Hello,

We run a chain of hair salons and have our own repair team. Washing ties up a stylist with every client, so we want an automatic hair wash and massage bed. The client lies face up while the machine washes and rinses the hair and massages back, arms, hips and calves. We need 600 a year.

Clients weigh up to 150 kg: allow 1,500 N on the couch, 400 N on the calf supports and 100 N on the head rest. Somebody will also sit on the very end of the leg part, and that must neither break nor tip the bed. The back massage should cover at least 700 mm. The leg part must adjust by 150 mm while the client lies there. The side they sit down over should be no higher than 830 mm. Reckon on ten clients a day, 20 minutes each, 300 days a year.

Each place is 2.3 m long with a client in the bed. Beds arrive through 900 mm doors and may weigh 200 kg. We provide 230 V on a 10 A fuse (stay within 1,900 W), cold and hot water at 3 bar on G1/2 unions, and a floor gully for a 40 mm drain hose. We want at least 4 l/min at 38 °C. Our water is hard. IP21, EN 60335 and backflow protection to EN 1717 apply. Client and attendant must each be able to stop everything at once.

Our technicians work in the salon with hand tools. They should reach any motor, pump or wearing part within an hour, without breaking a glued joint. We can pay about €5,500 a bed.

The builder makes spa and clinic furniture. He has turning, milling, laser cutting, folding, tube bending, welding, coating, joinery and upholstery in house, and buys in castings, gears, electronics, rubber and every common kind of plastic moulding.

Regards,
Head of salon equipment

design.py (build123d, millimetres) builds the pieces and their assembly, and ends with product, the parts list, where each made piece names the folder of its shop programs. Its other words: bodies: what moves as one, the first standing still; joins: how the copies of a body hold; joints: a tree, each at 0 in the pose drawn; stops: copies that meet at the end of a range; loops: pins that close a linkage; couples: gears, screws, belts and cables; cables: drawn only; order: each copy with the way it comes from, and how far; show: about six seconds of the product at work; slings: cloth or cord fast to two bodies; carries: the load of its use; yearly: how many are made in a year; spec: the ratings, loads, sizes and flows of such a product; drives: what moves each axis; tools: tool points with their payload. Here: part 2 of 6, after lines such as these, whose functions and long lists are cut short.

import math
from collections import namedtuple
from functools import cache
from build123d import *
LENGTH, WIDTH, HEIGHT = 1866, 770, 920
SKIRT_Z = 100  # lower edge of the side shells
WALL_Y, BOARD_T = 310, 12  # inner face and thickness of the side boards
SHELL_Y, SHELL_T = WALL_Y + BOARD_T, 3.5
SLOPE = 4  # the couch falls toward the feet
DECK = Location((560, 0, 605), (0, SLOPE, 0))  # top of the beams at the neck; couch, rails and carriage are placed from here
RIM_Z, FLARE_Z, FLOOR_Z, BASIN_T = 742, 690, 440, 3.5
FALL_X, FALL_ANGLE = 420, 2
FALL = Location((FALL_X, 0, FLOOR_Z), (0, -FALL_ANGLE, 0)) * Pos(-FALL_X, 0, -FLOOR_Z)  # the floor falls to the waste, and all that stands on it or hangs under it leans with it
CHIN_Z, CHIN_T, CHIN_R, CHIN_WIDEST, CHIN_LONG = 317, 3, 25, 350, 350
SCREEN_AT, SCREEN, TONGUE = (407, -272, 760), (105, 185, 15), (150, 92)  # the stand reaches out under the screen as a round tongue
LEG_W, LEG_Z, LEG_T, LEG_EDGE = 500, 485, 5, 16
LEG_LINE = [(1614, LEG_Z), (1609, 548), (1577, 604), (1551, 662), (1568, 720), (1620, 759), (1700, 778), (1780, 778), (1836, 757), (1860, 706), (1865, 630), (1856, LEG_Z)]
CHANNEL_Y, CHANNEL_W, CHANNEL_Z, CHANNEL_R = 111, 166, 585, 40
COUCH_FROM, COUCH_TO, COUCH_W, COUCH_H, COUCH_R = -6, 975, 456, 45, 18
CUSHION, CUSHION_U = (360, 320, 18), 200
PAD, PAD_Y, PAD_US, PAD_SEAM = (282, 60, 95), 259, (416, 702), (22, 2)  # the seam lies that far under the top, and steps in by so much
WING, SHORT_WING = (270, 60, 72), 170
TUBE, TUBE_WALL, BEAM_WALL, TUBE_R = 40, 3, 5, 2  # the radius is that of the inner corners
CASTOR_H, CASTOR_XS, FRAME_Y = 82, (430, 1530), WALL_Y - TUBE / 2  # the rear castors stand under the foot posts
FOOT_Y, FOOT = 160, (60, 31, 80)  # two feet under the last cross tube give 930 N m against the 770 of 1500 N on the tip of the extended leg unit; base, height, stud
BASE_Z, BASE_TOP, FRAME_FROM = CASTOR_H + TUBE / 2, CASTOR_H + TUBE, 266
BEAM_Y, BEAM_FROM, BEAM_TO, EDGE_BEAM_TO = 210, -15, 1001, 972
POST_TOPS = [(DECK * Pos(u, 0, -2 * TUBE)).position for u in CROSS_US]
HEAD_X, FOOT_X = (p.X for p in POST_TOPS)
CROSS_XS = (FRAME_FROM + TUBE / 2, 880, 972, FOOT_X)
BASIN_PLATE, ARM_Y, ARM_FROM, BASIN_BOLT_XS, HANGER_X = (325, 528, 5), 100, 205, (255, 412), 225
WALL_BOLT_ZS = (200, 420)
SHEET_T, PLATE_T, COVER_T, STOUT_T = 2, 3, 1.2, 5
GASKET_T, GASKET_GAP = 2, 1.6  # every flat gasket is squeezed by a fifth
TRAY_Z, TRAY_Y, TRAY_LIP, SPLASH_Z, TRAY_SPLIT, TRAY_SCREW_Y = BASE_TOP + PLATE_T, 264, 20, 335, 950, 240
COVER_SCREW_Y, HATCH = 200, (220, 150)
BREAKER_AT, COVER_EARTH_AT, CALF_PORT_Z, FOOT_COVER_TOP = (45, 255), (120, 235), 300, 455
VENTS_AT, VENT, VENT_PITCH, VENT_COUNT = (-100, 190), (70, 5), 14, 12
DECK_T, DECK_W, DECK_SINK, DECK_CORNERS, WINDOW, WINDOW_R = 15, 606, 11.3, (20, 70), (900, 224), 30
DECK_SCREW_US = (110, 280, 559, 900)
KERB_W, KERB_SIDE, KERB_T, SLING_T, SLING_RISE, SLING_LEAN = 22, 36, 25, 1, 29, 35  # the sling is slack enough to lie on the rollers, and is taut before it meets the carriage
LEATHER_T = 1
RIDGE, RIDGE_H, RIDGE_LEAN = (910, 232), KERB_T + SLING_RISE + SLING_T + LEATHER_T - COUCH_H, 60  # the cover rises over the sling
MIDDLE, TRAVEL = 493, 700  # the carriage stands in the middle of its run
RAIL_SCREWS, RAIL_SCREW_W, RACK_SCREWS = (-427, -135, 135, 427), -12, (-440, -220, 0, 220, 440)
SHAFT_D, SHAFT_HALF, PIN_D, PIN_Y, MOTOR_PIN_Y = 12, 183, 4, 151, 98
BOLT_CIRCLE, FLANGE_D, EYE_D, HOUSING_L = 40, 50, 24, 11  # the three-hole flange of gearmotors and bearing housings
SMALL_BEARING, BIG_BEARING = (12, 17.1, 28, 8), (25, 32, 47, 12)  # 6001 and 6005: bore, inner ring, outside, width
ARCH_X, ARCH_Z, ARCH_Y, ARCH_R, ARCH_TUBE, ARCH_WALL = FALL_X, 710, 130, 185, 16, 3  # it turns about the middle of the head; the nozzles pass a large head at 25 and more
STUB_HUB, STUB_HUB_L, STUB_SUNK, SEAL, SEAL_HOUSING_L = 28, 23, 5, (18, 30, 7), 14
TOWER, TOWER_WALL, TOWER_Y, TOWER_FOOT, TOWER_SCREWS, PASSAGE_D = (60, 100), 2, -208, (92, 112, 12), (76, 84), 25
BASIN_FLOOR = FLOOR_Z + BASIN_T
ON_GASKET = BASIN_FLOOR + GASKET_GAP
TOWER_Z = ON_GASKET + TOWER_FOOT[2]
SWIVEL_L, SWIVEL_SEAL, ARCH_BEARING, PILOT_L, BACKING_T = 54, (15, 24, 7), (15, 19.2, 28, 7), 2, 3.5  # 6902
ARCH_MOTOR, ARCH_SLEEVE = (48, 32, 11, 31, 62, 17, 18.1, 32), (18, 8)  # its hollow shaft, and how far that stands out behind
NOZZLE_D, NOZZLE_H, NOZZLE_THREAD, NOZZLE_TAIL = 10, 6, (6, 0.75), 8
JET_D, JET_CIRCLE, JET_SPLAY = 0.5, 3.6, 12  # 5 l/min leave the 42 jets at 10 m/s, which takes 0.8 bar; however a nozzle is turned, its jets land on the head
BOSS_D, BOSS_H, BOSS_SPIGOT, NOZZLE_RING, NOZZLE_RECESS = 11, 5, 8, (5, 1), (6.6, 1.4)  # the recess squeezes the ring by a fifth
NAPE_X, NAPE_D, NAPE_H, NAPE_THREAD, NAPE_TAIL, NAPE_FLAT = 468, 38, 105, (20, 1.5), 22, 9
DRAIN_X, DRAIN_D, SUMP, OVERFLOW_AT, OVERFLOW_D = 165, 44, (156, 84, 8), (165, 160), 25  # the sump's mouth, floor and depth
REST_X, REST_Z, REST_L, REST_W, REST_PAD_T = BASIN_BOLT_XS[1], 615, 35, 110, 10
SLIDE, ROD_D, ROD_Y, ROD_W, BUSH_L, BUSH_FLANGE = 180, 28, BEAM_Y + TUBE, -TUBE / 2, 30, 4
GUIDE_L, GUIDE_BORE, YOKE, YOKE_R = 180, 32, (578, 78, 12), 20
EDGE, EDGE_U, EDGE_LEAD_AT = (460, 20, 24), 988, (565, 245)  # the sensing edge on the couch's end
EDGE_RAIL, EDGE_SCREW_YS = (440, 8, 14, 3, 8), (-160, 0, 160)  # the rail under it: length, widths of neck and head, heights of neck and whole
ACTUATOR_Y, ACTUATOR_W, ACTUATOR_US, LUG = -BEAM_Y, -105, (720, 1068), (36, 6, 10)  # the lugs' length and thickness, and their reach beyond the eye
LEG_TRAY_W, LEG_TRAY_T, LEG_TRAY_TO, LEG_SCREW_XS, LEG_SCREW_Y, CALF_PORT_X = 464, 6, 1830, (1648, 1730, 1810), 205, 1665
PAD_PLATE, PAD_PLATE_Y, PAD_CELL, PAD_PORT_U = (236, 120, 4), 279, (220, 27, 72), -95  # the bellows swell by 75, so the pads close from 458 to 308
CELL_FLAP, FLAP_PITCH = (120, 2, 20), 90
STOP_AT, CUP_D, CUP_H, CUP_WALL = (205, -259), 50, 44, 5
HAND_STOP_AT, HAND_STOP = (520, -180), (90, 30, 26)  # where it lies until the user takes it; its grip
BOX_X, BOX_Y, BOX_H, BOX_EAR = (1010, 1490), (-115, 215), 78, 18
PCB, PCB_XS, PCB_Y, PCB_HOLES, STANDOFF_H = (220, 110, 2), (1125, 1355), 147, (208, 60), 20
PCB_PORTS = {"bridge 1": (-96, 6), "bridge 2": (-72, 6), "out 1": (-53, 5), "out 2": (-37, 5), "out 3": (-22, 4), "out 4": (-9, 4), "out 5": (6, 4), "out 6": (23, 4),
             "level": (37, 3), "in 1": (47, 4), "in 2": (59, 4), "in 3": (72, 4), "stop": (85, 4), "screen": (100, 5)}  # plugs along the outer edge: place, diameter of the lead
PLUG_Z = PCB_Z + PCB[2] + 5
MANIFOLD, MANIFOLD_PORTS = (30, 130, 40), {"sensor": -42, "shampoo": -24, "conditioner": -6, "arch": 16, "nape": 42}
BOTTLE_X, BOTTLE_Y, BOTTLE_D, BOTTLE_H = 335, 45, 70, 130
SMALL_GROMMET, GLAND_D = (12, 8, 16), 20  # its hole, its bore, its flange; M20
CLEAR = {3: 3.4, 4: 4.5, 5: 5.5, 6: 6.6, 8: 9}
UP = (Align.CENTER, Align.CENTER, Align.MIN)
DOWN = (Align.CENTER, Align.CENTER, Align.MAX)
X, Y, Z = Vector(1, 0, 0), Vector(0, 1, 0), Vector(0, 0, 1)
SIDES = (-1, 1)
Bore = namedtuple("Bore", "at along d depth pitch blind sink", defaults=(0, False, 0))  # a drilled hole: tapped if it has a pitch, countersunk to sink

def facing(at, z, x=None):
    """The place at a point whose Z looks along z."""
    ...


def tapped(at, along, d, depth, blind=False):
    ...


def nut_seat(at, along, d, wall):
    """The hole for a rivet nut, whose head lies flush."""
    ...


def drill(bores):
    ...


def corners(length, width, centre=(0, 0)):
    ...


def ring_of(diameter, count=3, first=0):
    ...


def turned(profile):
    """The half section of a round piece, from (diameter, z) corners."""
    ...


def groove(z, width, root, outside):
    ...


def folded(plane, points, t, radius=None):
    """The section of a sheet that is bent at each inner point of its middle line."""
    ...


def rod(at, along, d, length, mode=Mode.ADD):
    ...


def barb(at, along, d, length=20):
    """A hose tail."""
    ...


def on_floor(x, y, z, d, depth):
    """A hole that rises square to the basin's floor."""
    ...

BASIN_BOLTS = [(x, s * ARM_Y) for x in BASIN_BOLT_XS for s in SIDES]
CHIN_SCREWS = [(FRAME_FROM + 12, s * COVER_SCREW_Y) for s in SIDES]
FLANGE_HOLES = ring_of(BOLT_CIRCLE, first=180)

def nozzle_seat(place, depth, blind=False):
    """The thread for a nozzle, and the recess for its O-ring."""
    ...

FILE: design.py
BOSS_PROFILE = [(0, -ARCH_WALL), (BOSS_SPIGOT - 0.6, -ARCH_WALL), (BOSS_SPIGOT, 0.3 - ARCH_WALL), (BOSS_SPIGOT, 0), (BOSS_D, 0), (BOSS_D, BOSS_H - 0.4), (BOSS_D - 0.8, BOSS_H), (0, BOSS_H)]
BOSS_HOLES = nozzle_seat(Pos(0, 0, BOSS_H), BOSS_H + ARCH_WALL)


def make_nozzle_boss():
    with BuildPart() as boss:
        revolve(turned(BOSS_PROFILE), Axis.Z)
        drill(BOSS_HOLES)
    return boss.part


PLUG_D, PLUG_L = ARCH_TUBE - 2 * ARCH_WALL - 0.1, 3
PLUG_PROFILE = [(0, -PLUG_L), (PLUG_D - 0.6, -PLUG_L), (PLUG_D, 0.3 - PLUG_L), (PLUG_D, 0), (ARCH_TUBE, 0), (ARCH_TUBE, 2), (ARCH_TUBE - 4, 4), (0, 4)]


def make_arch_plug():  # closes the tubes' free ends and the stub's bore
    with BuildPart() as plug:
        revolve(turned(PLUG_PROFILE), Axis.Z)
    return plug.part


TOWER_FACE = -TOWER_Y - TOWER[1] / 2
STUB_D, STUB_BORE, STUB_PORT = ARCH_BEARING[0] - 0.01, 8, 5
STUB_WALL = TOWER_FACE + TOWER_WALL - ARCH_Y  # from the arch's leg to the inside of the tower
STUB_NECK, STUB_END = STUB_WALL + SWIVEL_L - PILOT_L, STUB_WALL + SWIVEL_L + ARCH_MOTOR[1] + ARCH_SLEEVE[1]
STUB_SEAT, STUB_FEED, STUB_PIN = PLUG_L + 1 - STUB_HUB_L / 2, STUB_WALL + SWIVEL_L / 2, STUB_END - ARCH_SLEEVE[1] / 2
FEED_STUB_PROFILE = [(PLUG_D + 0.1, -STUB_HUB_L / 2), (STUB_HUB - 2, -STUB_HUB_L / 2), (STUB_HUB, 1 - STUB_HUB_L / 2), (STUB_HUB, STUB_HUB_L / 2), (SEAL[0], STUB_HUB_L / 2), (SEAL[0], STUB_WALL + PILOT_L - 0.3),
                     (SEAL[0] - 0.6, STUB_WALL + PILOT_L), (STUB_D, STUB_WALL + PILOT_L), (STUB_D, STUB_NECK - 0.5), (SHAFT_D, STUB_NECK + 1.5), (SHAFT_D, STUB_END - 0.5), (SHAFT_D - 1, STUB_END), (0, STUB_END),
                     (0, STUB_SEAT), (PLUG_D + 0.1, STUB_SEAT)]
STUB_SOCKET = Bore((STUB_HUB / 2, 0, 0), -X, ARCH_TUBE + 0.1, STUB_HUB / 2 - STUB_SUNK)
STUB_HOLES = [Bore((0, 0, STUB_SEAT), Z, STUB_BORE, STUB_FEED + 4 - STUB_SEAT), Bore((STUB_HUB / 2, 0, 0), -X, STUB_BORE - 1, STUB_HUB / 2), Bore((STUB_D / 2, 0, STUB_FEED), -X, STUB_PORT, STUB_D), Bore((SHAFT_D / 2, 0, STUB_PIN), -X, PIN_D, SHAFT_D)]


def make_feed_stub():
    """Carries the arch, takes its water in between the swivel's seals, and is pinned to the motor."""
    with BuildPart() as stub:
        revolve(turned(FEED_STUB_PROFILE), Axis.Z)
        drill([STUB_SOCKET, *STUB_HOLES])
    return stub.part


SEAT_D, SEAT_L = SMALL_BEARING[2:]
SPIGOT_L, SEAL_FROM = GASKET_GAP + TOWER_WALL + PILOT_L, SEAL_HOUSING_L - SEAL[2] - 0.5
SEAL_HOUSING_PROFILE = [(EYE_D, -SPIGOT_L), (SEAT_D - 1, -SPIGOT_L), (SEAT_D - 0.05, 0.5 - SPIGOT_L), (SEAT_D - 0.05, 0), (FLANGE_D, 0), (FLANGE_D, SEAL_HOUSING_L - 0.5), (FLANGE_D - 1, SEAL_HOUSING_L),
                        (SEAL[1] + 1, SEAL_HOUSING_L), (SEAL[1], SEAL_HOUSING_L - 0.5), (SEAL[1], SEAL_FROM), (EYE_D, SEAL_FROM)]
SEAL_HOUSING_HOLES = [Bore((x, y, SEAL_HOUSING_L), -Z, CLEAR[4], SEAL_HOUSING_L) for x, y in FLANGE_HOLES]


def make_seal_housing():
    """Its spigot passes the tower's wall, centres the swivel block and shuts the front bearing in."""
    with BuildPart() as housing:
        revolve(turned(SEAL_HOUSING_PROFILE), Axis.Z)
        drill(SEAL_HOUSING_HOLES)
    return housing.part


def make_housing_gasket():
    with BuildPart() as gasket:
        with BuildSketch():
            Circle(FLANGE_D / 2 + 1)
            Circle(SEAT_D / 2 + 0.2, mode=Mode.SUBTRACT)
            with Locations(FLANGE_HOLES):
                Circle(CLEAR[4] / 2, mode=Mode.SUBTRACT)
        extrude(amount=GASKET_T)
    return gasket.part


BIG_PORT, SMALL_PORT = (14, 1.5), (10, 1)  # threads of the hose tails
SWIVEL_SEAT, SWIVEL_CHAMBER = PILOT_L + ARCH_BEARING[3], 19
SWIVEL_SEAL_FROM = SWIVEL_SEAT + BACKING_T
SWIVEL_END = [(SWIVEL_CHAMBER, SWIVEL_SEAL_FROM + SWIVEL_SEAL[2]), (SWIVEL_SEAL[1], SWIVEL_SEAL_FROM + SWIVEL_SEAL[2]), (SWIVEL_SEAL[1], SWIVEL_SEAL_FROM + 0.5), (SWIVEL_SEAL[1] + 1, SWIVEL_SEAL_FROM),
              (SEAT_D, SWIVEL_SEAL_FROM), (SEAT_D, 0.5), (SEAT_D + 1, 0), (FLANGE_D - 1, 0), (FLANGE_D, 0.5)]
SWIVEL_PROFILE = SWIVEL_END + [(d, SWIVEL_L - z) for d, z in SWIVEL_END[::-1]]
SWIVEL_MOUTH, SPOT_FACE = Vector(-FLANGE_D / 2, 0, SWIVEL_L / 2), (23, 2)
SWIVEL_HOLES = [Bore(SWIVEL_MOUTH + X * SPOT_FACE[1], X, BIG_PORT[0], 9, BIG_PORT[1], True), Bore(SWIVEL_MOUTH + X * SPOT_FACE[1], X, 8, FLANGE_D / 2 - SPOT_FACE[1] - 5),
                *[tapped((x, y, z), way, 4, 9, True) for x, y in FLANGE_HOLES for z, way in ((0, Z), (SWIVEL_L, -Z))]]
WEEP_WAY, WEEP_Z = X.rotate(Axis.Z, 30), SWIVEL_SEAT + 1.4  # what passes a seal drips out here, short of the bearing
WEEP_HOLES = [Bore(Z * z - WEEP_WAY * FLANGE_D / 2, WEEP_WAY, 2.5, (FLANGE_D - SEAT_D) / 2 + 0.3) for z in (WEEP_Z, SWIVEL_L - WEEP_Z)]


def make_swivel_block():
    """Holds both bearings and both water seals in one bore; the motor is centred in its far end."""
    with BuildPart() as block:
        revolve(turned(SWIVEL_PROFILE), Axis.Z)
        drill([Bore(SWIVEL_MOUTH, X, *SPOT_FACE), *SWIVEL_HOLES, *WEEP_HOLES])
    return block.part


BACKING_DS, BACKING_WEB = (16.5, 22, 26, SEAT_D - 0.1), 1  # bore, recess, rim, land
BACKING_PROFILE = [(BACKING_DS[1], 0), (BACKING_DS[2], 0), (BACKING_DS[2], BACKING_T - BACKING_WEB), (BACKING_DS[3], BACKING_T - BACKING_WEB), (BACKING_DS[3], BACKING_T), (BACKING_DS[0], BACKING_T),
                   (BACKING_DS[0], BACKING_T - BACKING_WEB), (BACKING_DS[1], BACKING_T - BACKING_WEB)]
BACKING_HOLES = [Bore((x, y, WEEP_Z - SWIVEL_SEAT), -Vector(x, y).normalized(), 1.5, 2.2) for x, y in ring_of(BACKING_DS[2], 4)]


def make_backing_ring():
    """Backs a water seal, and leads its 110 N to the bearing's outer ring; its holes drain to the weep hole."""
    with BuildPart() as backing:
        revolve(turned(BACKING_PROFILE), Axis.Z)
        drill(BACKING_HOLES)
    return backing.part


LID_Z = SCREEN_AT[2] - STOUT_T - GASKET_GAP
TOWER_L, TOWER_R, SENSOR_AT = LID_Z - TOWER_FOOT[2] - TOWER_Z, 4, (14, ARCH_Z - 46)
TOWER_BORE = (TOWER[0] - 2 * TOWER_WALL, TOWER[1] - 2 * TOWER_WALL, TOWER_R - TOWER_WALL)
TOWER_HOLES = [Bore((x, TOWER[1] / 2, z - TOWER_Z), -Y, d, TOWER_WALL) for x, z, d in [(0, ARCH_Z, SEAT_D + 0.5), (*SENSOR_AT, 4), *[(b, ARCH_Z + a, CLEAR[4]) for a, b in FLANGE_HOLES]]]


def make_tower_tube():
    with BuildPart() as tube:
        with BuildSketch():
            RectangleRounded(*TOWER, TOWER_R)
            RectangleRounded(*TOWER_BORE, mode=Mode.SUBTRACT)
        extrude(amount=TOWER_L)
        drill(TOWER_HOLES)
    return tube.part


TOWER_FOOT_HOLES = [tapped((x, y, 0), Z, 5, 7.2, True) for x, y in corners(*TOWER_SCREWS)]  # blind, so that no water follows the screws


def make_tower_foot():  # one at each end of the tube
    with BuildPart() as foot:
        with BuildSketch():
            RectangleRounded(*TOWER_FOOT[:2], 10)
            RectangleRounded(*TOWER_BORE, mode=Mode.SUBTRACT)
        extrude(amount=TOWER_FOOT[2])
        drill(TOWER_FOOT_HOLES)
    return foot.part


def make_tower_gasket():
    with BuildPart() as gasket:
        with BuildSketch():
            RectangleRounded(*TOWER_FOOT[:2], 10)
            RectangleRounded(TOWER[0] - 10, TOWER[1] - 10, 8, mode=Mode.SUBTRACT)
            with Locations(corners(*TOWER_SCREWS)):
                Circle(CLEAR[5] / 2, mode=Mode.SUBTRACT)
        extrude(amount=GASKET_T)
    return gasket.part


def splayed(circle, count, first, tip, flat, splay):
    """Places on a cone that falls by splay from a flat of that diameter at z = tip; Z stands square to the cone."""
    z = tip - (circle - flat) / 2 * math.tan(math.radians(splay))
    return [Rot(0, 0, first + 360 * k / count) * Location((circle / 2, 0, z), (0, splay, 0)) for k in range(count)]


NOZZLE_BORE, NOZZLE_TIP = 3.5, 2
NOZZLE_PROFILE = [(NOZZLE_BORE, -NOZZLE_TAIL), (NOZZLE_THREAD[0] - 1, -NOZZLE_TAIL), (NOZZLE_THREAD[0], 0.5 - NOZZLE_TAIL), (NOZZLE_THREAD[0], 0), (NOZZLE_D, 0),
                  (NOZZLE_D, NOZZLE_H - (NOZZLE_D - NOZZLE_TIP) / 2 * math.tan(math.radians(JET_SPLAY))), (NOZZLE_TIP, NOZZLE_H), (0, NOZZLE_H), (0, NOZZLE_H - 2.2), (NOZZLE_BORE, NOZZLE_H - 2.2)]
NOZZLE_RELIEF = (-1.3, 1.3, NOZZLE_RING[0], NOZZLE_THREAD[0])  # the O-ring sits in it
JETS = [Bore(p.position + Plane(p).z_dir * 0.05, -Plane(p).z_dir, JET_D, 2.6) for p in splayed(JET_CIRCLE, 3, 0, NOZZLE_H, NOZZLE_TIP, JET_SPLAY)]  # they spread to meet those of the next nozzle on the scalp


def make_nozzle():  # its head is knurled, to come out by hand for descaling
    with BuildPart() as nozzle:
        revolve(turned(NOZZLE_PROFILE), Axis.Z)
        revolve(groove(*NOZZLE_RELIEF), Axis.Z, mode=Mode.SUBTRACT)
        drill(JETS)
    return nozzle.part


NAPE_BORE, NAPE_TOP, NAPE_FLANGE = 8, NAPE_H - 3, 5
NAPE_PROFILE = [(0, -NAPE_TAIL), (NAPE_THREAD[0] - 2, -NAPE_TAIL), (NAPE_THREAD[0], 1 - NAPE_TAIL), (NAPE_THREAD[0], 0), (NAPE_D, 0), (NAPE_D, NAPE_FLANGE), (NAPE_THREAD[0], 2 * NAPE_FLANGE),
                (NAPE_THREAD[0], NAPE_TOP - 0.5), (NAPE_THREAD[0] - 1, NAPE_TOP), (0, NAPE_TOP)]
NAPE_RELIEF = (-3, 3, NAPE_THREAD[0] - 2.3, NAPE_THREAD[0])
NAPE_HOLES = [*[Bore((0, 0, z), way, NAPE_BORE, (NAPE_TAIL + NAPE_TOP) / 2 + 1) for z, way in ((-NAPE_TAIL, Z), (NAPE_TOP, -Z))], Bore((0, 0, -NAPE_TAIL), Z, BIG_PORT[0], 11.5, BIG_PORT[1], True)]
NAPE_SADDLE = Bore((0, NAPE_D / 2, NAPE_H), -Y, ARCH_TUBE + 0.1, NAPE_D)


def make_nape_rose():
    """The stem that feeds the bow, which is welded in its saddle; it holds the nozzles 100 above the overflow."""
    with BuildPart() as rose:
        revolve(turned(NAPE_PROFILE), Axis.Z)
        revolve(groove(*NAPE_RELIEF), Axis.Z, mode=Mode.SUBTRACT)
        with Locations((0, NAPE_FLAT, NAPE_RELIEF[0])):
            Box(NAPE_D, NAPE_D, NAPE_TAIL, align=(Align.CENTER, Align.MIN, Align.MAX), mode=Mode.SUBTRACT)
        drill([*NAPE_HOLES, NAPE_SADDLE])
    return rose.part


def make_nape_gasket():
    return ring(NAPE_THREAD[0] + 0.5, NAPE_D, GASKET_T)


REST_TOE, REST_FOOT, REST_LEG, REST_TOP = ARM_Y + 16, ON_GASKET + STOUT_T / 2, REST_W / 2 + STOUT_T * 1.5, REST_Z - STOUT_T / 2  # the middle line of its bar
REST_HOLES = [Bore((x, y, ON_GASKET), Z, CLEAR[8], STOUT_T) for x, y in BASIN_BOLTS[2:]]


def make_rest_gasket():
    with BuildPart() as gasket:
        with BuildSketch():
            RectangleRounded(REST_L, REST_L - 4, 4)
            Circle(CLEAR[8] / 2, mode=Mode.SUBTRACT)
        extrude(amount=GASKET_T)
    return gasket.part


def make_head_rest():
    """A narrow saddle, which leaves the back of the head open to the jets on both sides."""
    foot, leg, top = REST_FOOT, REST_LEG, REST_TOP
    with BuildPart() as rest:
        extrude(folded(Plane.YZ.offset(REST_X), [(-REST_TOE, foot), (-leg, foot), (-leg, top), (leg, top), (leg, foot), (REST_TOE, foot)], STOUT_T), amount=REST_L / 2, both=True)
        drill(REST_HOLES)
    return rest.part


REST_LIP = 3


def make_head_pad():  # its lips grip the bar's edges, and spring off for a new pad
    with BuildPart() as pad:
        with BuildSketch(Plane.XY.offset(-STOUT_T - REST_LIP)):
            RectangleRounded(REST_L + 2 * REST_LIP, REST_W, 10)
        extrude(amount=STOUT_T + REST_LIP + REST_PAD_T)
        Box(REST_L, WIDTH, STOUT_T, align=DOWN, mode=Mode.SUBTRACT)  # the bar lies here
        Box(REST_L - 2 * REST_LIP, WIDTH, 2 * STOUT_T, align=DOWN, mode=Mode.SUBTRACT)
    return pad.part


SUMP_FLOOR = BASIN_FLOOR - SUMP[2]
WASTE_THREAD, TRAP_D, TRAP_DEEP, TRAP_INLET = (DRAIN_D - 2, 2.3), 76, 112, Vector(0, 58, -94)  # G1 1/4
BOWL_THREAD, BOWL_IN, BOWL_DEEP, SPIGOT, CUFF = (70, 2), 9, 150, (40, 32), (46, 42)  # the outlet and the hose's end on it: diameter and length
STRAINER = [(0, 0), *ring_of(13, 6), *ring_of(26, 12)]  # 5 l/min pass these under 5 of head, within the sump


def make_waste():
    """Flange with its sealing ring, flat hair strainer and threaded tail."""
    with BuildPart() as waste:
        revolve(turned([(34, -34), (WASTE_THREAD[0], -34), (WASTE_THREAD[0], 0), (70, 0), (66, 1), (0, 1), (0, 0), (34, 0)]), Axis.Z)
        with Locations(STRAINER):
            Cylinder(2.75, 4, mode=Mode.SUBTRACT)
    return waste.part


def make_trap():
    """Its own nut clamps the waste; the overflow joins above the water seal."""
    top, low = -BASIN_T, -TRAP_DEEP
    with BuildPart() as trap:
        revolve(turned([(WASTE_THREAD[0], top), (64, top), (64, top - 12), (52, top - 14), (52, -40), (TRAP_D, -46), (TRAP_D, low), (BOWL_THREAD[0], low), (BOWL_THREAD[0], -48), (WASTE_THREAD[0], -40)]), Axis.Z)
        rod((0, 36, TRAP_INLET.Z), Y, 16, TRAP_INLET.Y - 36)
        rod((0, 30, TRAP_INLET.Z), Y, 12, TRAP_INLET.Y - 30, Mode.SUBTRACT)
    return trap.part


def make_trap_bowl():  # stands out under the lower cover, and unscrews by hand for cleaning; its weir is left off
    top, low, (d, length) = BOWL_IN - TRAP_DEEP, -BOWL_DEEP, SPIGOT
    with BuildPart() as bowl:
        revolve(turned([(BOWL_THREAD[0] - 6, top), (BOWL_THREAD[0], top), (BOWL_THREAD[0], -TRAP_DEEP), (TRAP_D, -TRAP_DEEP), (TRAP_D, low + 8), (d + 8, low), (d, low), (d, low - length + 1), (d - 2, low - length),
                        (d - 6, low - length), (d - 6, low + 3), (BOWL_THREAD[0] - 6, low + 10)]), Axis.Z)
    return bowl.part


HOSE_CLAMP = (9, 0.7)


def make_drain_clamp():
    wide, t = HOSE_CLAMP
    with BuildPart() as clamp:
        Cylinder(CUFF[0] / 2 + t, wide)
        rod((CUFF[0] / 2 + 4.5, -10, 0), Y, wide, 20)  # the worm's housing
        Cylinder(CUFF[0] / 2 - 0.2, wide + 2, mode=Mode.SUBTRACT)
    return clamp.part


OVERFLOW_H, OVERFLOW_TAIL = 35, 34  # it spills well under every nozzle


def make_overflow_pipe():
    with BuildPart() as pipe:
        revolve(turned([(12, -OVERFLOW_TAIL), (16, -OVERFLOW_TAIL), (16, -16), (OVERFLOW_D - 1, -16), (OVERFLOW_D - 1, 0), (42, 0), (42, 4), (OVERFLOW_D, 6), (OVERFLOW_D, OVERFLOW_H), (20, OVERFLOW_H), (20, -10), (12, -14)]), Axis.Z)
    return pipe.part


# ================================================================ frame, trays and covers
def frame_tube(length, holes, mitre=0, wall=TUBE_WALL):
    """Square tube along X from the origin; a mitre leans its far end about Y."""
    with BuildPart() as tube:
        with BuildSketch(Plane.YZ):
            RectangleRounded(TUBE, TUBE, TUBE_R + wall)
            RectangleRounded(TUBE - 2 * wall, TUBE - 2 * wall, TUBE_R, mode=Mode.SUBTRACT)
        extrude(amount=length + TUBE)
        split(bisect_by=Plane((length, 0, 0), z_dir=X.rotate(Axis.Y, mitre)), keep=Keep.BOTTOM)
        drill(holes)
    return tube.part


def in_wall(x, face, d, across=0):
    """A rivet nut's seat in the tube's wall that looks along face."""
    return nut_seat(X * x + face * TUBE / 2 + X.cross(face) * across, -face, d, TUBE_WALL)


def in_beam(u, face, across=0):
    """A thread M5 in a beam's thick wall."""
    return tapped(X * (u - BEAM_FROM) + face * TUBE / 2 + X.cross(face) * across, -face, 5, BEAM_WALL)


CROSS_L = 2 * FRAME_Y - TUBE
POST_LS = [p.Z - BASE_TOP for p in POST_TOPS]
FOOT_COVER_SCREW_ZS = (160, 400)
POST_SEATS = [in_wall(z - BASE_TOP, s * Y, 6) for z in WALL_BOLT_ZS for s in SIDES]
TRAY_SEATS = [in_wall(CROSS_L / 2 + s * TRAY_SCREW_Y, Z, 5) for s in SIDES]
TUBES = {  # length, holes, mitre, wall
    "base rail": (FOOT_X + TUBE / 2 - FRAME_FROM, [in_wall(x - FRAME_FROM, -Z, 12) for x in CASTOR_XS]),
    "base cross": (CROSS_L, [*TRAY_SEATS, *[in_wall(CROSS_L / 2 + s * COVER_SCREW_Y, Y, 5, 9) for s in SIDES]]),
    "foot cross": (CROSS_L, [*TRAY_SEATS, *[in_wall(CROSS_L / 2 + s * FOOT_Y, -Z, 12) for s in SIDES]]),
    "basin cross": (CROSS_L, []),
    "deck cross": (2 * WALL_Y, []),
    "edge beam": (EDGE_BEAM_TO - BEAM_FROM, [in_wall(u - BEAM_FROM, Z, 5) for u in DECK_SCREW_US]),
    "head post": (POST_LS[0], POST_SEATS, SLOPE),
    "foot post": (POST_LS[1], POST_SEATS + [in_wall(z - BASE_TOP, -Z, 5) for z in FOOT_COVER_SCREW_ZS], SLOPE),
    "basin arm": (HEAD_X - TUBE / 2 - ARM_FROM, [in_wall(x - ARM_FROM, Z, 8) for x in BASIN_BOLT_XS] + [in_wall(HANGER_X - ARM_FROM, -Z, 6)]),
    "beam": (BEAM_TO - BEAM_FROM, [in_beam(MIDDLE + u, s * Y, s * (RAIL_SCREW_W + TUBE / 2)) for u in RAIL_SCREWS for s in SIDES], 0, BEAM_WALL),
}


def make_base_rail():
    return frame_tube(*TUBES["base rail"])


def make_base_cross():
    return frame_tube(*TUBES["base cross"])


def make_foot_cross():
    return frame_tube(*TUBES["foot cross"])


def make_basin_cross():
    return frame_tube(*TUBES["basin cross"])


def make_deck_cross():
    return frame_tube(*TUBES["deck cross"])


def make_head_post():
    return frame_tube(*TUBES["head post"])


def make_foot_post():
    return frame_tube(*TUBES["foot post"])


def make_basin_arm():
    return frame_tube(*TUBES["basin arm"])


def make_edge_beam():
    return frame_tube(*TUBES["edge beam"])


def make_beam():
    return frame_tube(*TUBES["beam"])


def yoke_plan(grow=0):
    """The outline that end plate, bellows and yoke share."""
    with BuildSketch() as plan:
        RectangleRounded(YOKE[0] + 2 * grow, YOKE[1] + 2 * grow, YOKE_R + grow)
    return plan.sketch


def make_end_plate():  # closes the frame's end and carries the bellows
    with BuildPart() as plate:
        extrude(yoke_plan(), amount=SHEET_T)
        drill([Bore((s * ROD_Y, 0, 0), Z, TUBE + 0.6, SHEET_T) for s in SIDES])
    return plate.part


def tube_plug(wall):
    """Sits flush in a tube's end, which lies on z = 0."""
    bore = TUBE - 2 * wall
    with BuildPart() as plug:
        with BuildSketch():
            RectangleRounded(bore + 0.04, bore + 0.04, TUBE_R)
        extrude(amount=-12)
        with Locations((0, 0, -2)):
            Box(bore - 4, bore - 4, 10, align=DOWN, mode=Mode.SUBTRACT)
    return plug.part


CASTOR_STEM = 25


def make_castor():
    """A levelling castor with its foot wound down; the stem stands up from the origin."""
    with BuildPart() as castor:
        Cylinder(28, 10, align=DOWN)
        with BuildSketch(Plane.XY.offset(-10)):
            with Locations((0, 4)):
                RectangleRounded(52, 76, 10)
        extrude(amount=-46, taper=2)
        rod((-12, 24, 3 + 25 - CASTOR_H), X, 50, 24)  # wheel
        rod((0, -16, -56), -Z, 14, 14)
        rod((0, -16, -CASTOR_H), Z, 44, 12)  # foot
        Cylinder(6, CASTOR_STEM, align=UP)
    return castor.part


def make_levelling_foot():  # the ball joint in its base is drawn as one with the stud
    base, high, stud = FOOT
    with BuildPart() as foot:
        revolve(turned([(0, -high), (base - 2, -high), (base - 2, 3 - high), (base, 3 - high), (base, 7 - high), (23, -13), (10, -13), (10, 0), (12, 0), (12, stud - 1), (10, stud), (0, stud)]), Axis.Z)
        with BuildSketch():
            RegularPolygon(8.5, 6, major_radius=False)
        extrude(amount=-7)
    return foot.part


UNITS = {  # what is screwed down on the trays: place, holes in its foot
    "Spray pump": (Pos(595, 90, TRAY_Z), corners(84, 70)),
    "Hot valve": (Pos(635, -185, TRAY_Z), [(0, s * 34) for s in SIDES]),
    "Cold valve": (Pos(450, -215, TRAY_Z), [(0, s * 34) for s in SIDES]),
    "Shampoo pump": (Pos(345, -160, TRAY_Z), [(0, s * 33) for s in SIDES]),
    "Conditioner pump": (Pos(345, 160, TRAY_Z), [(0, s * 33) for s in SIDES]),
    "Bottle rack": (Pos(BOTTLE_X, 0, TRAY_Z), [(68, s * 60) for s in SIDES]),
    "Bottle guard": (Pos(420, 0, TRAY_Z), [(14, s * 60) for s in SIDES]),
    "Tank": (Pos(800, 0, TRAY_Z), corners(264, 300)),
    "Air pump": (Pos(1110, -190, TRAY_Z), corners(70, 76)),
    "Air valves": (Pos(1340, -190, TRAY_Z), [(s * 58, s * 12) for s in SIDES]),
    "Mains filter": (Pos(1420, -45, TRAY_Z), [(0, s * 50) for s in SIDES]),
    "Contactor": (Pos(1330, -45, TRAY_Z), [(0, s * 50) for s in SIDES]),
}
MANIFOLD_AT, SUPPLY_AT = Pos(490, 15, TRAY_Z), Pos(1135, -35, TRAY_Z)
TRAY_EARTHS = [(x, -150) for x in (1495, 1475, 1455)] + [(x, -205) for x in (932, 912)]  # a stud and a lug for each wire
MANIFOLD_FEET, SUPPLY_FEET = [(0, y) for y in (-33, 56)], corners(150, 50)
RELIEF_AT = (668, 70)  # the relief valve's hose falls through the tray here
UNIT_SCREWS = [(place * Pos(x, y)).position for place, feet in UNITS.values() for x, y in feet]
UNDER_SCREWS = [(place * Pos(x, y)).position for place, feet in ((MANIFOLD_AT, MANIFOLD_FEET), (SUPPLY_AT, SUPPLY_FEET)) for x, y in feet]
BOX_SCREWS = [(x + s * (BOX_EAR - 7), y - r * 40) for x, s in zip(BOX_X, SIDES) for y, r in zip(BOX_Y, SIDES)]
STANDOFFS = [p for x in PCB_XS for p in corners(*PCB_HOLES, (x, PCB_Y))]
TRAY_SCREWS = [(x, s * TRAY_SCREW_Y) for x in CROSS_XS for s in SIDES]
WET_NUTS, DRY_NUTS = [(p.X, p.Y) for p in UNIT_SCREWS if p.X < TRAY_SPLIT], [(p.X, p.Y) for p in UNIT_SCREWS if p.X > TRAY_SPLIT] + BOX_SCREWS
WET_HOLES = [nut_seat((x, y, TRAY_Z), -Z, 4, PLATE_T) for x, y in WET_NUTS]
DRY_HOLES = [nut_seat((x, y, TRAY_Z), -Z, 4, PLATE_T) for x, y in DRY_NUTS] + [Bore((x, y, TRAY_Z), -Z, 4.2, PLATE_T) for x, y in STANDOFFS]


def tray(start, end, head_z, holes):
    """A pan from start to end along the bed, with a wall up to head_z at its head end."""
    t, low, lip = PLATE_T, BASE_TOP + PLATE_T / 2, BASE_TOP + TRAY_LIP
    plain = {CLEAR[5]: TRAY_SCREWS, CLEAR[4]: [(p.X, p.Y) for p in UNDER_SCREWS] + TRAY_EARTHS, 23: [tuple(UNITS[n][0].position)[:2] for n in ("Hot valve", "Cold valve")], 14: [RELIEF_AT]}
    with BuildPart() as pan:
        extrude(folded(Plane.XZ, [(start + t / 2, head_z), (start + t / 2, low), (end - t / 2, low), (end - t / 2, lip)], t), amount=TRAY_Y - 3 * t, both=True)
        extrude(folded(Plane.YZ.offset(start + 3 * t), [(t / 2 - TRAY_Y, lip), (t / 2 - TRAY_Y, low), (TRAY_Y - t / 2, low), (TRAY_Y - t / 2, lip)], t), amount=end - start - 6 * t, dir=X)
        drill(holes + [Bore((x, y, TRAY_Z), -Z, d, t) for d, places in plain.items() for x, y in places if start < x < end])
    return pan.part


def make_wet_tray():
    return tray(FRAME_FROM + 2, TRAY_SPLIT - 1, BASE_TOP + TRAY_LIP, WET_HOLES)


def make_dry_tray():
    return tray(TRAY_SPLIT + 1, FOOT_X + TUBE / 2 - 2, SPLASH_Z, DRY_HOLES)


FRONT_SCREW_Z = BASE_Z + 9


def make_front_cover():
    x, eave = FRAME_FROM - COVER_T / 2, (FALL * Pos(FRAME_FROM + 23, 0, CHIN_Z - COVER_T / 2)).position
    top = eave.Z - (eave.X - x) * math.tan(math.radians(FALL_ANGLE))
    with BuildPart() as cover:
        extrude(folded(Plane.XZ, [(x, SKIRT_Z), (x, top), (eave.X, eave.Z)], COVER_T, 1.5), amount=SHELL_Y - 3, both=True)
        with BuildSketch(Plane.YZ.offset(FRAME_FROM)):  # the bottles come out here
            with Locations((0, BASE_TOP + TRAY_LIP + 4)):
                RectangleRounded(*HATCH, 15, align=(Align.CENTER, Align.MIN))
        extrude(amount=-COVER_T, mode=Mode.SUBTRACT)
        drill([Bore((FRAME_FROM, s * COVER_SCREW_Y, FRONT_SCREW_Z), -X, CLEAR[5], COVER_T) for s in SIDES] + [on_floor(x, y, CHIN_Z - COVER_T, CLEAR[4], COVER_T) for x, y in CHIN_SCREWS])
    return cover.part


FOOT_COVER = facing((FOOT_X + TUBE / 2, 0, 0), X, Y)
FOOT_COVER_SCREWS = [(s * FRAME_Y, z) for s in SIDES for z in FOOT_COVER_SCREW_ZS]
CALF_PORTS, ACTUATOR_PORT = [(s * CHANNEL_Y, CALF_PORT_Z) for s in SIDES], (ACTUATOR_Y, round((DECK * Pos(BEAM_TO + 10, 0, ACTUATOR_W)).position.Z))
BREAKER, BREAKER_SCREWS = (60, 120, 66), corners(44, 136)
FOOT_COVER_HOLES = {CLEAR[5]: FOOT_COVER_SCREWS, SMALL_GROMMET[0]: CALF_PORTS, CLEAR[4]: [Vector(BREAKER_AT) + p for p in BREAKER_SCREWS] + [COVER_EARTH_AT], GLAND_D + 0.5: [BREAKER_AT], 36: [ACTUATOR_PORT]}


def make_foot_cover():
    with BuildPart() as cover:
        with BuildSketch():
            with Locations((0, SKIRT_Z)):
                RectangleRounded(2 * WALL_Y - 4, FOOT_COVER_TOP - SKIRT_Z, 5, align=(Align.CENTER, Align.MIN))
            for d, places in FOOT_COVER_HOLES.items():
                with Locations(places):
                    Circle(d / 2, mode=Mode.SUBTRACT)
            with Locations(VENTS_AT):
                with GridLocations(VENT_PITCH, 1, VENT_COUNT, 1):
                    SlotOverall(*VENT, rotation=90, mode=Mode.SUBTRACT)
        extrude(amount=SHEET_T)
    return cover.part


def make_vent_hood():  # sheds what drips from the couch's end
    t, high, out = COVER_T, VENT[0] / 2, 22
    with BuildPart() as hood:
        extrude(folded(Plane.YZ, [(high + 25, t / 2), (high + 7, t / 2), (high - 3, out), (-high - 5, out)], t, 1.5), amount=VENT_PITCH * (VENT_COUNT + 1) / 2, both=True)
    return hood.part


GUARD, GUARD_HOSE = (145, HATCH[0] + 14, 179), (-84, 167)


def make_bottle_guard():
    """Walls in the bottles behind the hatch, under the lower cover's floor, so that no hand reaches the works."""
    t, (deep, wide, high) = SHEET_T, GUARD
    with BuildPart() as guard:
        extrude(folded(Plane.XY.offset(3 * t), [(-deep, -wide / 2), (-t / 2, -wide / 2), (-t / 2, wide / 2), (-deep, wide / 2)], t), amount=high - 3 * t, dir=Z)
        extrude(folded(Plane.XZ, [(-t / 2, high), (-t / 2, t / 2), (23, t / 2)], t), amount=wide / 2 - 3 * t, both=True)
        drill([Bore((x, y, 0), Z, CLEAR[4], t) for x, y in UNITS["Bottle guard"][1]] + [Bore((GUARD_HOSE[0], -wide, GUARD_HOSE[1]), Y, 9, 2 * wide)])
    return guard.part


def make_bottle_rack():
    back, shelf = BOTTLE_D / 2 + 18, 85
    with BuildPart() as rack:
        extrude(folded(Plane.XZ, [(back + 26, SHEET_T / 2), (back, SHEET_T / 2), (back, shelf), (-12, shelf)], SHEET_T), amount=BOTTLE_Y + BOTTLE_D / 2 + 12, both=True)
        for s in SIDES:
            rod((0, s * BOTTLE_Y, shelf - 5), Z, BOTTLE_D + 1, 10, Mode.SUBTRACT)
        drill([Bore((x, y, 0), Z, CLEAR[4], SHEET_T) for x, y in UNITS["Bottle rack"][1]])
    return rack.part


BOX_MIDDLE = (sum(BOX_X) / 2, sum(BOX_Y) / 2)
COMB_H, COMB_T = 40, 10


def make_box_cover():
    """Stands over the supply and the boards; the cables leave through the comb under its outer edge."""
    t, top, foot = COVER_T, TRAY_Z + BOX_H - COVER_T / 2, TRAY_Z + COVER_T / 2
    (x0, x1), (y0, y1) = BOX_X, BOX_Y
    with BuildPart() as cover:
        extrude(folded(Plane.XZ.offset(-BOX_MIDDLE[1]), [(x0 - BOX_EAR, foot), (x0, foot), (x0, top), (x1, top), (x1, foot), (x1 + BOX_EAR, foot)], t, 1.5), amount=(y1 - y0) / 2 - 3.5, both=True)
        extrude(folded(Plane.YZ.offset(BOX_MIDDLE[0]), [(y0, TRAY_Z + 1), (y0, top), (y1, top), (y1, TRAY_Z + COMB_H)], t, 1.5), amount=(x1 - x0) / 2 - 3.5, both=True)
        with BuildSketch(Plane.XZ.offset(-y0)):
            with Locations((SUPPLY_AT.position.X, TRAY_Z + 40)):
                with GridLocations(14, 1, 14, 1):
                    SlotOverall(34, 5, rotation=90)  # air comes in beside the supply
        extrude(amount=t, both=True, mode=Mode.SUBTRACT)
        with BuildSketch(Plane.YZ.offset(x1)):
            with Locations((y0 + 110, TRAY_Z + 40)):
                with GridLocations(14, 1, 14, 1):
                    SlotOverall(34, 5, rotation=90)  # and leaves toward the foot cover's vents
        extrude(amount=t, both=True, mode=Mode.SUBTRACT)
        drill([Bore((x, y, TRAY_Z), Z, CLEAR[4], t) for x, y in BOX_SCREWS])
    return cover.part


COMB_HOLES = [(x + at - BOX_MIDDLE[0], max(d, 4) + 1) for x in PCB_XS for at, d in PCB_PORTS.values()]
COMB_MAINS = {"mains": 1478, "heater": 1240}

def make_cable_comb():
    """Closes the box's outer side; each cable has its hole."""
    with BuildPart() as comb:
        with BuildSketch():
            Rectangle(BOX_X[1] - BOX_X[0] - 4, COMB_H, align=(Align.CENTER, Align.MIN))
            for x, d in COMB_HOLES + [(x - BOX_MIDDLE[0], 9) for x in COMB_MAINS.values()]:
                with Locations((x, PLUG_Z - TRAY_Z)):
                    Circle(d / 2, mode=Mode.SUBTRACT)
        extrude(amount=COMB_T)
    return comb.part


def make_drive_board():
    with BuildPart() as board:
        with BuildSketch():
            RectangleRounded(*PCB[:2], 3)
            with Locations(corners(*PCB_HOLES)):
                Circle(1.6, mode=Mode.SUBTRACT)
        extrude(amount=PCB[2])
    return board.part


MANIFOLD_BORE_Z = 17
MANIFOLD_THREADS = {name: BIG_PORT if name in ("arch", "nape") else SMALL_PORT for name in MANIFOLD_PORTS}
MANIFOLD_MOUTH = (0, -MANIFOLD[1] / 2, MANIFOLD_BORE_Z)
MANIFOLD_HOLES = [Bore(MANIFOLD_MOUTH, Y, 12, MANIFOLD[1] / 2 + MANIFOLD_PORTS["nape"] + 5), *[Bore((0, y, MANIFOLD[2]), -Z, 8, MANIFOLD[2] - MANIFOLD_BORE_Z) for y in MANIFOLD_PORTS.values()],
                  Bore(MANIFOLD_MOUTH, Y, BIG_PORT[0], 11.5, BIG_PORT[1], True), *[Bore((0, y, MANIFOLD[2]), -Z, MANIFOLD_THREADS[name][0], 11.5, MANIFOLD_THREADS[name][1], True) for name, y in MANIFOLD_PORTS.items()],
                  *[tapped((x, y, 0), Z, 4, 7, True) for x, y in MANIFOLD_FEET]]


def make_manifold():
    """Takes the mixed water past the sensor and both dosing ports to the arch and the nape."""
    with BuildPart() as block:
        Box(*MANIFOLD, align=UP)
        drill(MANIFOLD_HOLES)
    return block.part


# ================================================================ couch and leg unit
DECK_SCREWS = [(u, s * FRAME_Y) for u in DECK_SCREW_US for s in SIDES]
DECK_BOARD_U, DECK_BOARD_L = (COUCH_FROM + BEAM_TO - 1) / 2, BEAM_TO - 1 - COUCH_FROM
PAD_PORT_Y, STOP_LEAD_AT = PAD_PLATE_Y - PAD_PLATE[2] - PAD_CELL[1] / 2, (STOP_AT[0], -BEAM_Y - TUBE)
KERB, TEE_NUT = (WINDOW[0] + 2 * KERB_W, WINDOW[1] + 2 * KERB_SIDE), (17, 1.2, 6.5, 10)  # flange, its thickness, barrel, height
SLING_BOLTS = [(u, s * (WINDOW[1] / 2 + KERB_W)) for u in range(-400, 401, 100) for s in SIDES]  # a knee of 1000 N pulls the nearest with 550
SLING_SCREWS = corners(WINDOW[0] + KERB_W, 100)
KERB_HOLES = {CLEAR[5]: SLING_BOLTS, CLEAR[4]: SLING_SCREWS}
UNDER_KERB = {d: [(MIDDLE + u, y) for u, y in places] for d, places in ((TEE_NUT[2], SLING_BOLTS), (3, SLING_SCREWS))}


def make_couch_board():
    with BuildPart() as board:
        with BuildSketch() as outline:
            with Locations((DECK_BOARD_U, 0)):
                Rectangle(DECK_BOARD_L, DECK_W)
            for end, radius in zip((0, -1), DECK_CORNERS):
                fillet(outline.vertices().group_by(Axis.X)[end], radius)
            with Locations((MIDDLE, 0)):
                RectangleRounded(*WINDOW, WINDOW_R, mode=Mode.SUBTRACT)
            with Locations([(u, s * (PAD_PLATE_Y - PAD_PLATE[2] / 2)) for u in PAD_US for s in SIDES]):  # the pads' plates rise here
                SlotOverall(PAD_PLATE[0] + 8, 10, mode=Mode.SUBTRACT)
            with Locations([(u + PAD_PORT_U, s * PAD_PORT_Y) for u in PAD_US for s in SIDES] + [STOP_LEAD_AT, EDGE_LEAD_AT]):
                Circle(5.5, mode=Mode.SUBTRACT)
            with Locations([(EDGE_U, y) for y in EDGE_SCREW_YS]):
                Circle(CLEAR[4] / 2, mode=Mode.SUBTRACT)
            for d, places in UNDER_KERB.items():
                with Locations(places):
                    Circle(d / 2, mode=Mode.SUBTRACT)
        extrude(amount=DECK_T)
        with Locations([(u, y, DECK_T) for u, y in DECK_SCREWS]):
            CounterSinkHole(CLEAR[5] / 2, DECK_SINK / 2, counter_sink_angle=90)
    return board.part


def cushion_body(length, width, height, corner, edge, below=0):
    """A cushion standing on z = 0, with draft and a rounded top; below: how far it runs on under its base."""
    grow = below * math.tan(math.radians(1.5))
    with BuildPart() as cushion:
        with BuildSketch(Plane.XY.offset(-below)):
            RectangleRounded(length + 2 * grow, width + 2 * grow, corner + grow)
        extrude(amount=height + below, taper=1.5)
        fillet(cushion.edges().group_by(Axis.Z)[-1], edge)
    return cushion.part


def couch_body(inset, below=0):
    return cushion_body(COUCH_TO - COUCH_FROM - 2 * inset, COUCH_W - 2 * inset, COUCH_H - inset, 30 - inset, COUCH_R - inset, below)


COUCH_U = (COUCH_FROM + COUCH_TO) / 2


SLING_HOLES = [Bore((u, y, 0), Z, d, SLING_T) for d, places in KERB_HOLES.items() for u, y in places]


def make_kerb():  # carries the sling; clamp, sling and kerb are bolted through the board
    with BuildPart() as kerb:
        with BuildSketch():
            Rectangle(*KERB)
            RectangleRounded(*WINDOW, WINDOW_R, mode=Mode.SUBTRACT)
            for d, places in KERB_HOLES.items():
                with Locations(places):
                    Circle(d / 2, mode=Mode.SUBTRACT)
        extrude(amount=KERB_T)
    return kerb.part


def ridge(length, width, corner, height, lean, skin=0):
    """A flat-topped ridge on z = 0; with a skin, that much larger all over."""
    grow = skin / math.cos(math.radians(lean))
    with BuildPart() as body:
        with BuildSketch():
            RectangleRounded(length + 2 * grow, width + 2 * grow, corner + grow)
        extrude(amount=height + skin, taper=lean)
    return body.part


def sling_body(skin):
    return ridge(*WINDOW, WINDOW_R, SLING_RISE, SLING_LEAN, skin)


def make_wear_cloth():  # a sling of waterproof coated canvas (60 N a mm), which carries the user over the window and guards the carriage
    with BuildPart() as cloth:
        with BuildSketch():
            Rectangle(*KERB)
        extrude(amount=SLING_T)
        add(sling_body(SLING_T))
        add(sling_body(0), mode=Mode.SUBTRACT)
        drill(SLING_HOLES)
    return cloth.part


def make_sling_clamp():  # two of these squeeze the sling's edge on the kerb all round
    with BuildPart() as clamp:
        with BuildSketch():
            Rectangle(*KERB)
            RectangleRounded(WINDOW[0] + 2, WINDOW[1] + 2, WINDOW_R + 1, mode=Mode.SUBTRACT)
            for d, places in KERB_HOLES.items():
                with Locations(places):
                    Circle(d / 2, mode=Mode.SUBTRACT)
        extrude(amount=SHEET_T)
        split(bisect_by=Plane((0, 0.5, 0), z_dir=(-WINDOW[1], WINDOW[0], 0)))
    return clamp.part


FOAM_REBATE = KERB_T + SLING_T + SHEET_T


def foam_room():
    """What the foam leaves free for kerb and sling."""
    with BuildPart() as room:
        with Locations((MIDDLE - COUCH_U, 0, 0)):
            add(ridge(KERB[0] + 4, KERB[1] + 4, 4, FOAM_REBATE, 1.5))
            add(ridge(WINDOW[0] + 6, WINDOW[1] + 6, WINDOW_R + 3, COUCH_H - LEATHER_T, 1.5))
    return room.part


def make_couch_foam():
    with BuildPart() as foam:
        add(couch_body(LEATHER_T))
        add(foam_room(), mode=Mode.SUBTRACT)
    return foam.part


def cover_ridge(skin):
    return ridge(*RIDGE, WINDOW_R + 5, RIDGE_H, RIDGE_LEAN, skin)


def cover_body(inset, below=0):
    with BuildPart() as body:
        add(couch_body(inset, below))
        with Locations((MIDDLE - COUCH_U, 0, COUCH_H - LEATHER_T)):
            add(cover_ridge(LEATHER_T - inset))
    return body.part


def make_couch_cover():
    with BuildPart() as cover:
        add(cover_body(0))
        add(cover_body(LEATHER_T, 1), mode=Mode.SUBTRACT)
    return cover.part


def cushion_room():
    return Pos(MIDDLE - CUSHION_U, 0, -LEATHER_T) * cover_ridge(LEATHER_T)


def make_back_cushion():  # only 7 thick over the rollers
    with BuildPart() as cushion:
        add(cushion_body(*CUSHION, 50, CUSHION[2] - 3))
        add(cushion_room(), mode=Mode.SUBTRACT)
    return cushion.part


def make_shoulder_wing():
    return cushion_body(*WING, 28, 24)


def make_short_wing():  # on the attendant's side, where it leaves room for the stop button
    return cushion_body(SHORT_WING, *WING[1:], 28, 24)


PAD_LIFT, PAD_WALL = COUCH_H + 1, 19  # the pads hang on their cells, and move in over the couch


def pad_room():
    """Open at the back and below, so that plate and cell stay behind as the pad moves."""
    return Pos(0, PAD_WALL, 0) * cushion_body(PAD_PLATE[0] + 16, PAD[1], PAD_CELL[2] + 7, 8, 4)


def make_side_pad():
    (length, width, height), (drop, step) = PAD, PAD_SEAM
    with BuildPart() as pad:
        add(cushion_body(length, width, height - drop, 24, step - 0.5))
        add(cushion_body(length - 2 * step, width - 2 * step, height, 24 - step, 17))  # the top panel is set in at a moulded seam
        add(pad_room(), mode=Mode.SUBTRACT)
    return pad.part


CELL_LIFT = PAD_LIFT + 2
FLAP_SCREWS = [(s * FLAP_PITCH / 2, CELL_LIFT - CELL_FLAP[2] / 2) for s in SIDES]
PAD_PLATE_HOLES = [tapped((x, 0, z), -Y, 4, PAD_PLATE[2]) for x, z in FLAP_SCREWS]


def make_pad_plate():  # stands on the edge beam and takes the air cell's push
    length, height, t = PAD_PLATE
    with BuildPart() as plate:
        with BuildSketch(Plane.XZ) as outline:
            with Locations((0, -DECK_T)):
                Rectangle(length, DECK_T + height, align=(Align.CENTER, Align.MIN))
            fillet(outline.vertices().group_by(Axis.Y)[-1], 15)
        extrude(amount=t)
        drill(PAD_PLATE_HOLES)
    return plate.part


def make_pad_cell(side):  # its three chambers lie flat on a stiff back, whose flap is screwed to the plate; with the cells off, the board lifts over the plates
    with BuildPart() as cell:
        Box(*PAD_CELL, align=UP)
        fillet(cell.edges().filter_by(Axis.Y), 10)
        with Locations((0, side * (PAD_CELL[1] - CELL_FLAP[1]) / 2, 0)):
            Box(*CELL_FLAP, align=DOWN)
        barb((PAD_PORT_U, 0, 0), -Z, 5, 15)
        drill([Bore((x, 0, z - CELL_LIFT), side * Y, CLEAR[4], PAD_CELL[1]) for x, z in FLAP_SCREWS])
    return cell.part


CUP_BORE, GLAND_Z, SMALL_GLAND = CUP_D - 2 * CUP_WALL, -24, (12, 1.5)
CUP_PROFILE = [(16.2, -CUP_H), (CUP_D - 2, -CUP_H), (CUP_D, 1 - CUP_H), (CUP_D, -2), (CUP_D + 8, -2), (CUP_D + 8, 0), (CUP_BORE + 1, 0), (CUP_BORE, -0.5), (CUP_BORE, SHEET_T - CUP_H), (16.2, SHEET_T - CUP_H)]
CUP_HOLES = [Bore((CUP_D / 2, 0, GLAND_Z), -X, SMALL_GLAND[0], CUP_WALL + 1, SMALL_GLAND[1])]  # for the gland of the hand stop's lead


def make_stop_cup():  # stands upside down, and holds the stop button by the user's right shoulder, an arm's length from the screen
    with BuildPart() as cup:
        revolve(turned(CUP_PROFILE), Axis.Z)
        drill(CUP_HOLES)
    return cup.part


def make_hand_stop():  # the user holds it all through the treatment, with the thumb on its button
    length, wide, high = HAND_STOP
    with BuildPart() as grip:
        Box(length, wide, high, align=UP)
        fillet(grip.edges().filter_by(Axis.X), 9)
        rod((length / 2, 0, high / 2), X, 14, 6)
        rod((length / 2 + 6, 0, high / 2), X, high - 2, 10)  # button
        fillet(grip.edges().sort_by(Axis.X)[-1], 4)
        rod((-length / 2, 0, high / 2), -X, 10, 20)  # bend relief
    return grip.part


EDGE_RAIL_HOLES = [tapped((0, y, 0), Z, 4, EDGE_RAIL[4]) for y in EDGE_SCREW_YS]


def edge_rail_body():
    length, neck, head, low, high = EDGE_RAIL
    with BuildPart() as rail:
        Box(neck, length, high, align=UP)
        with Locations((0, 0, low)):
            Box(head, length, high - low, align=UP)
    return rail.part


def make_edge_rail():  # is screwed on from under the couch board
    with BuildPart() as rail:
        add(edge_rail_body())
        drill(EDGE_RAIL_HOLES)
    return rail.part


def make_sensing_edge():  # what is pressed against it stops the leg unit and runs it out again
    length, wide, high = EDGE
    with BuildPart() as edge:
        Box(wide, length, high, align=UP)
        fillet(edge.edges().filter_by(Axis.Y).group_by(Axis.Z)[-1], wide / 2 - 1)
        add(edge_rail_body(), mode=Mode.SUBTRACT)
    return edge.part


@cache
def leg_body(wall):
    """The leg shell, solid; with a wall, the room inside."""
    with BuildPart() as body:
        with BuildSketch(Plane.XZ) as side:
            with BuildLine():
                line = Spline(LEG_LINE, mode=Mode.PRIVATE)
                top = Spline([line @ (k / 30) + (line % (k / 30)).cross(Z) * wall for k in range(31)])
                Line(top @ 0, top @ 1)
            make_face()
            with Locations((0, LEG_Z + wall + 0.001)):
                Rectangle(2 * LENGTH, HEIGHT, align=Align.MIN, mode=Mode.INTERSECT)
            fillet(side.vertices().group_by(Axis.Y)[0], LEG_EDGE + 2 - wall)
        extrude(amount=LEG_W / 2 - wall, both=True)
        with BuildSketch(Plane.YZ):
            with Locations([(s * CHANNEL_Y, CHANNEL_Z - wall) for s in SIDES]):
                RectangleRounded(CHANNEL_W + 2 * wall, 400, CHANNEL_R + wall, align=(Align.CENTER, Align.MIN))
        extrude(amount=LENGTH + 10, mode=Mode.SUBTRACT)
        curved = [e for e in body.edges() if e.geom_type != GeomType.LINE]
        skirts = [e for e in body.edges().filter_by(Axis.X) if abs(e.center().Y) > LEG_W / 2 - wall - 1]
        sills = [e for e in body.edges().filter_by(Axis.Y) if abs(e.center().Z - CHANNEL_Z + wall) < 0.01]
        fillet(curved + skirts + sills, LEG_EDGE - wall)
    return body.part


LEG_SCREWS = [(x, s * LEG_SCREW_Y) for x in LEG_SCREW_XS for s in SIDES]
CELL_SCREWS = [(x, s * CHANNEL_Y) for s in SIDES for x in (1642, 1790)]
LEG_HOLES = ([nut_seat((x, y, CHANNEL_Z), -Z, 4, LEG_T + 1) for x, y in CELL_SCREWS] + [nut_seat((x, y, LEG_Z), Z, 5, LEG_T + 1) for x, y in LEG_SCREWS]
             + [Bore((CALF_PORT_X, s * CHANNEL_Y, z), way, 14, LEG_T + 1) for s in SIDES for z, way in ((LEG_Z, Z), (CHANNEL_Z, -Z))])


def make_leg_shell():
    with BuildPart() as shell:
        add(leg_body(0))
        add(leg_body(LEG_T), mode=Mode.SUBTRACT)
        drill(LEG_HOLES)
    return shell.part


CELL_WEB = 2
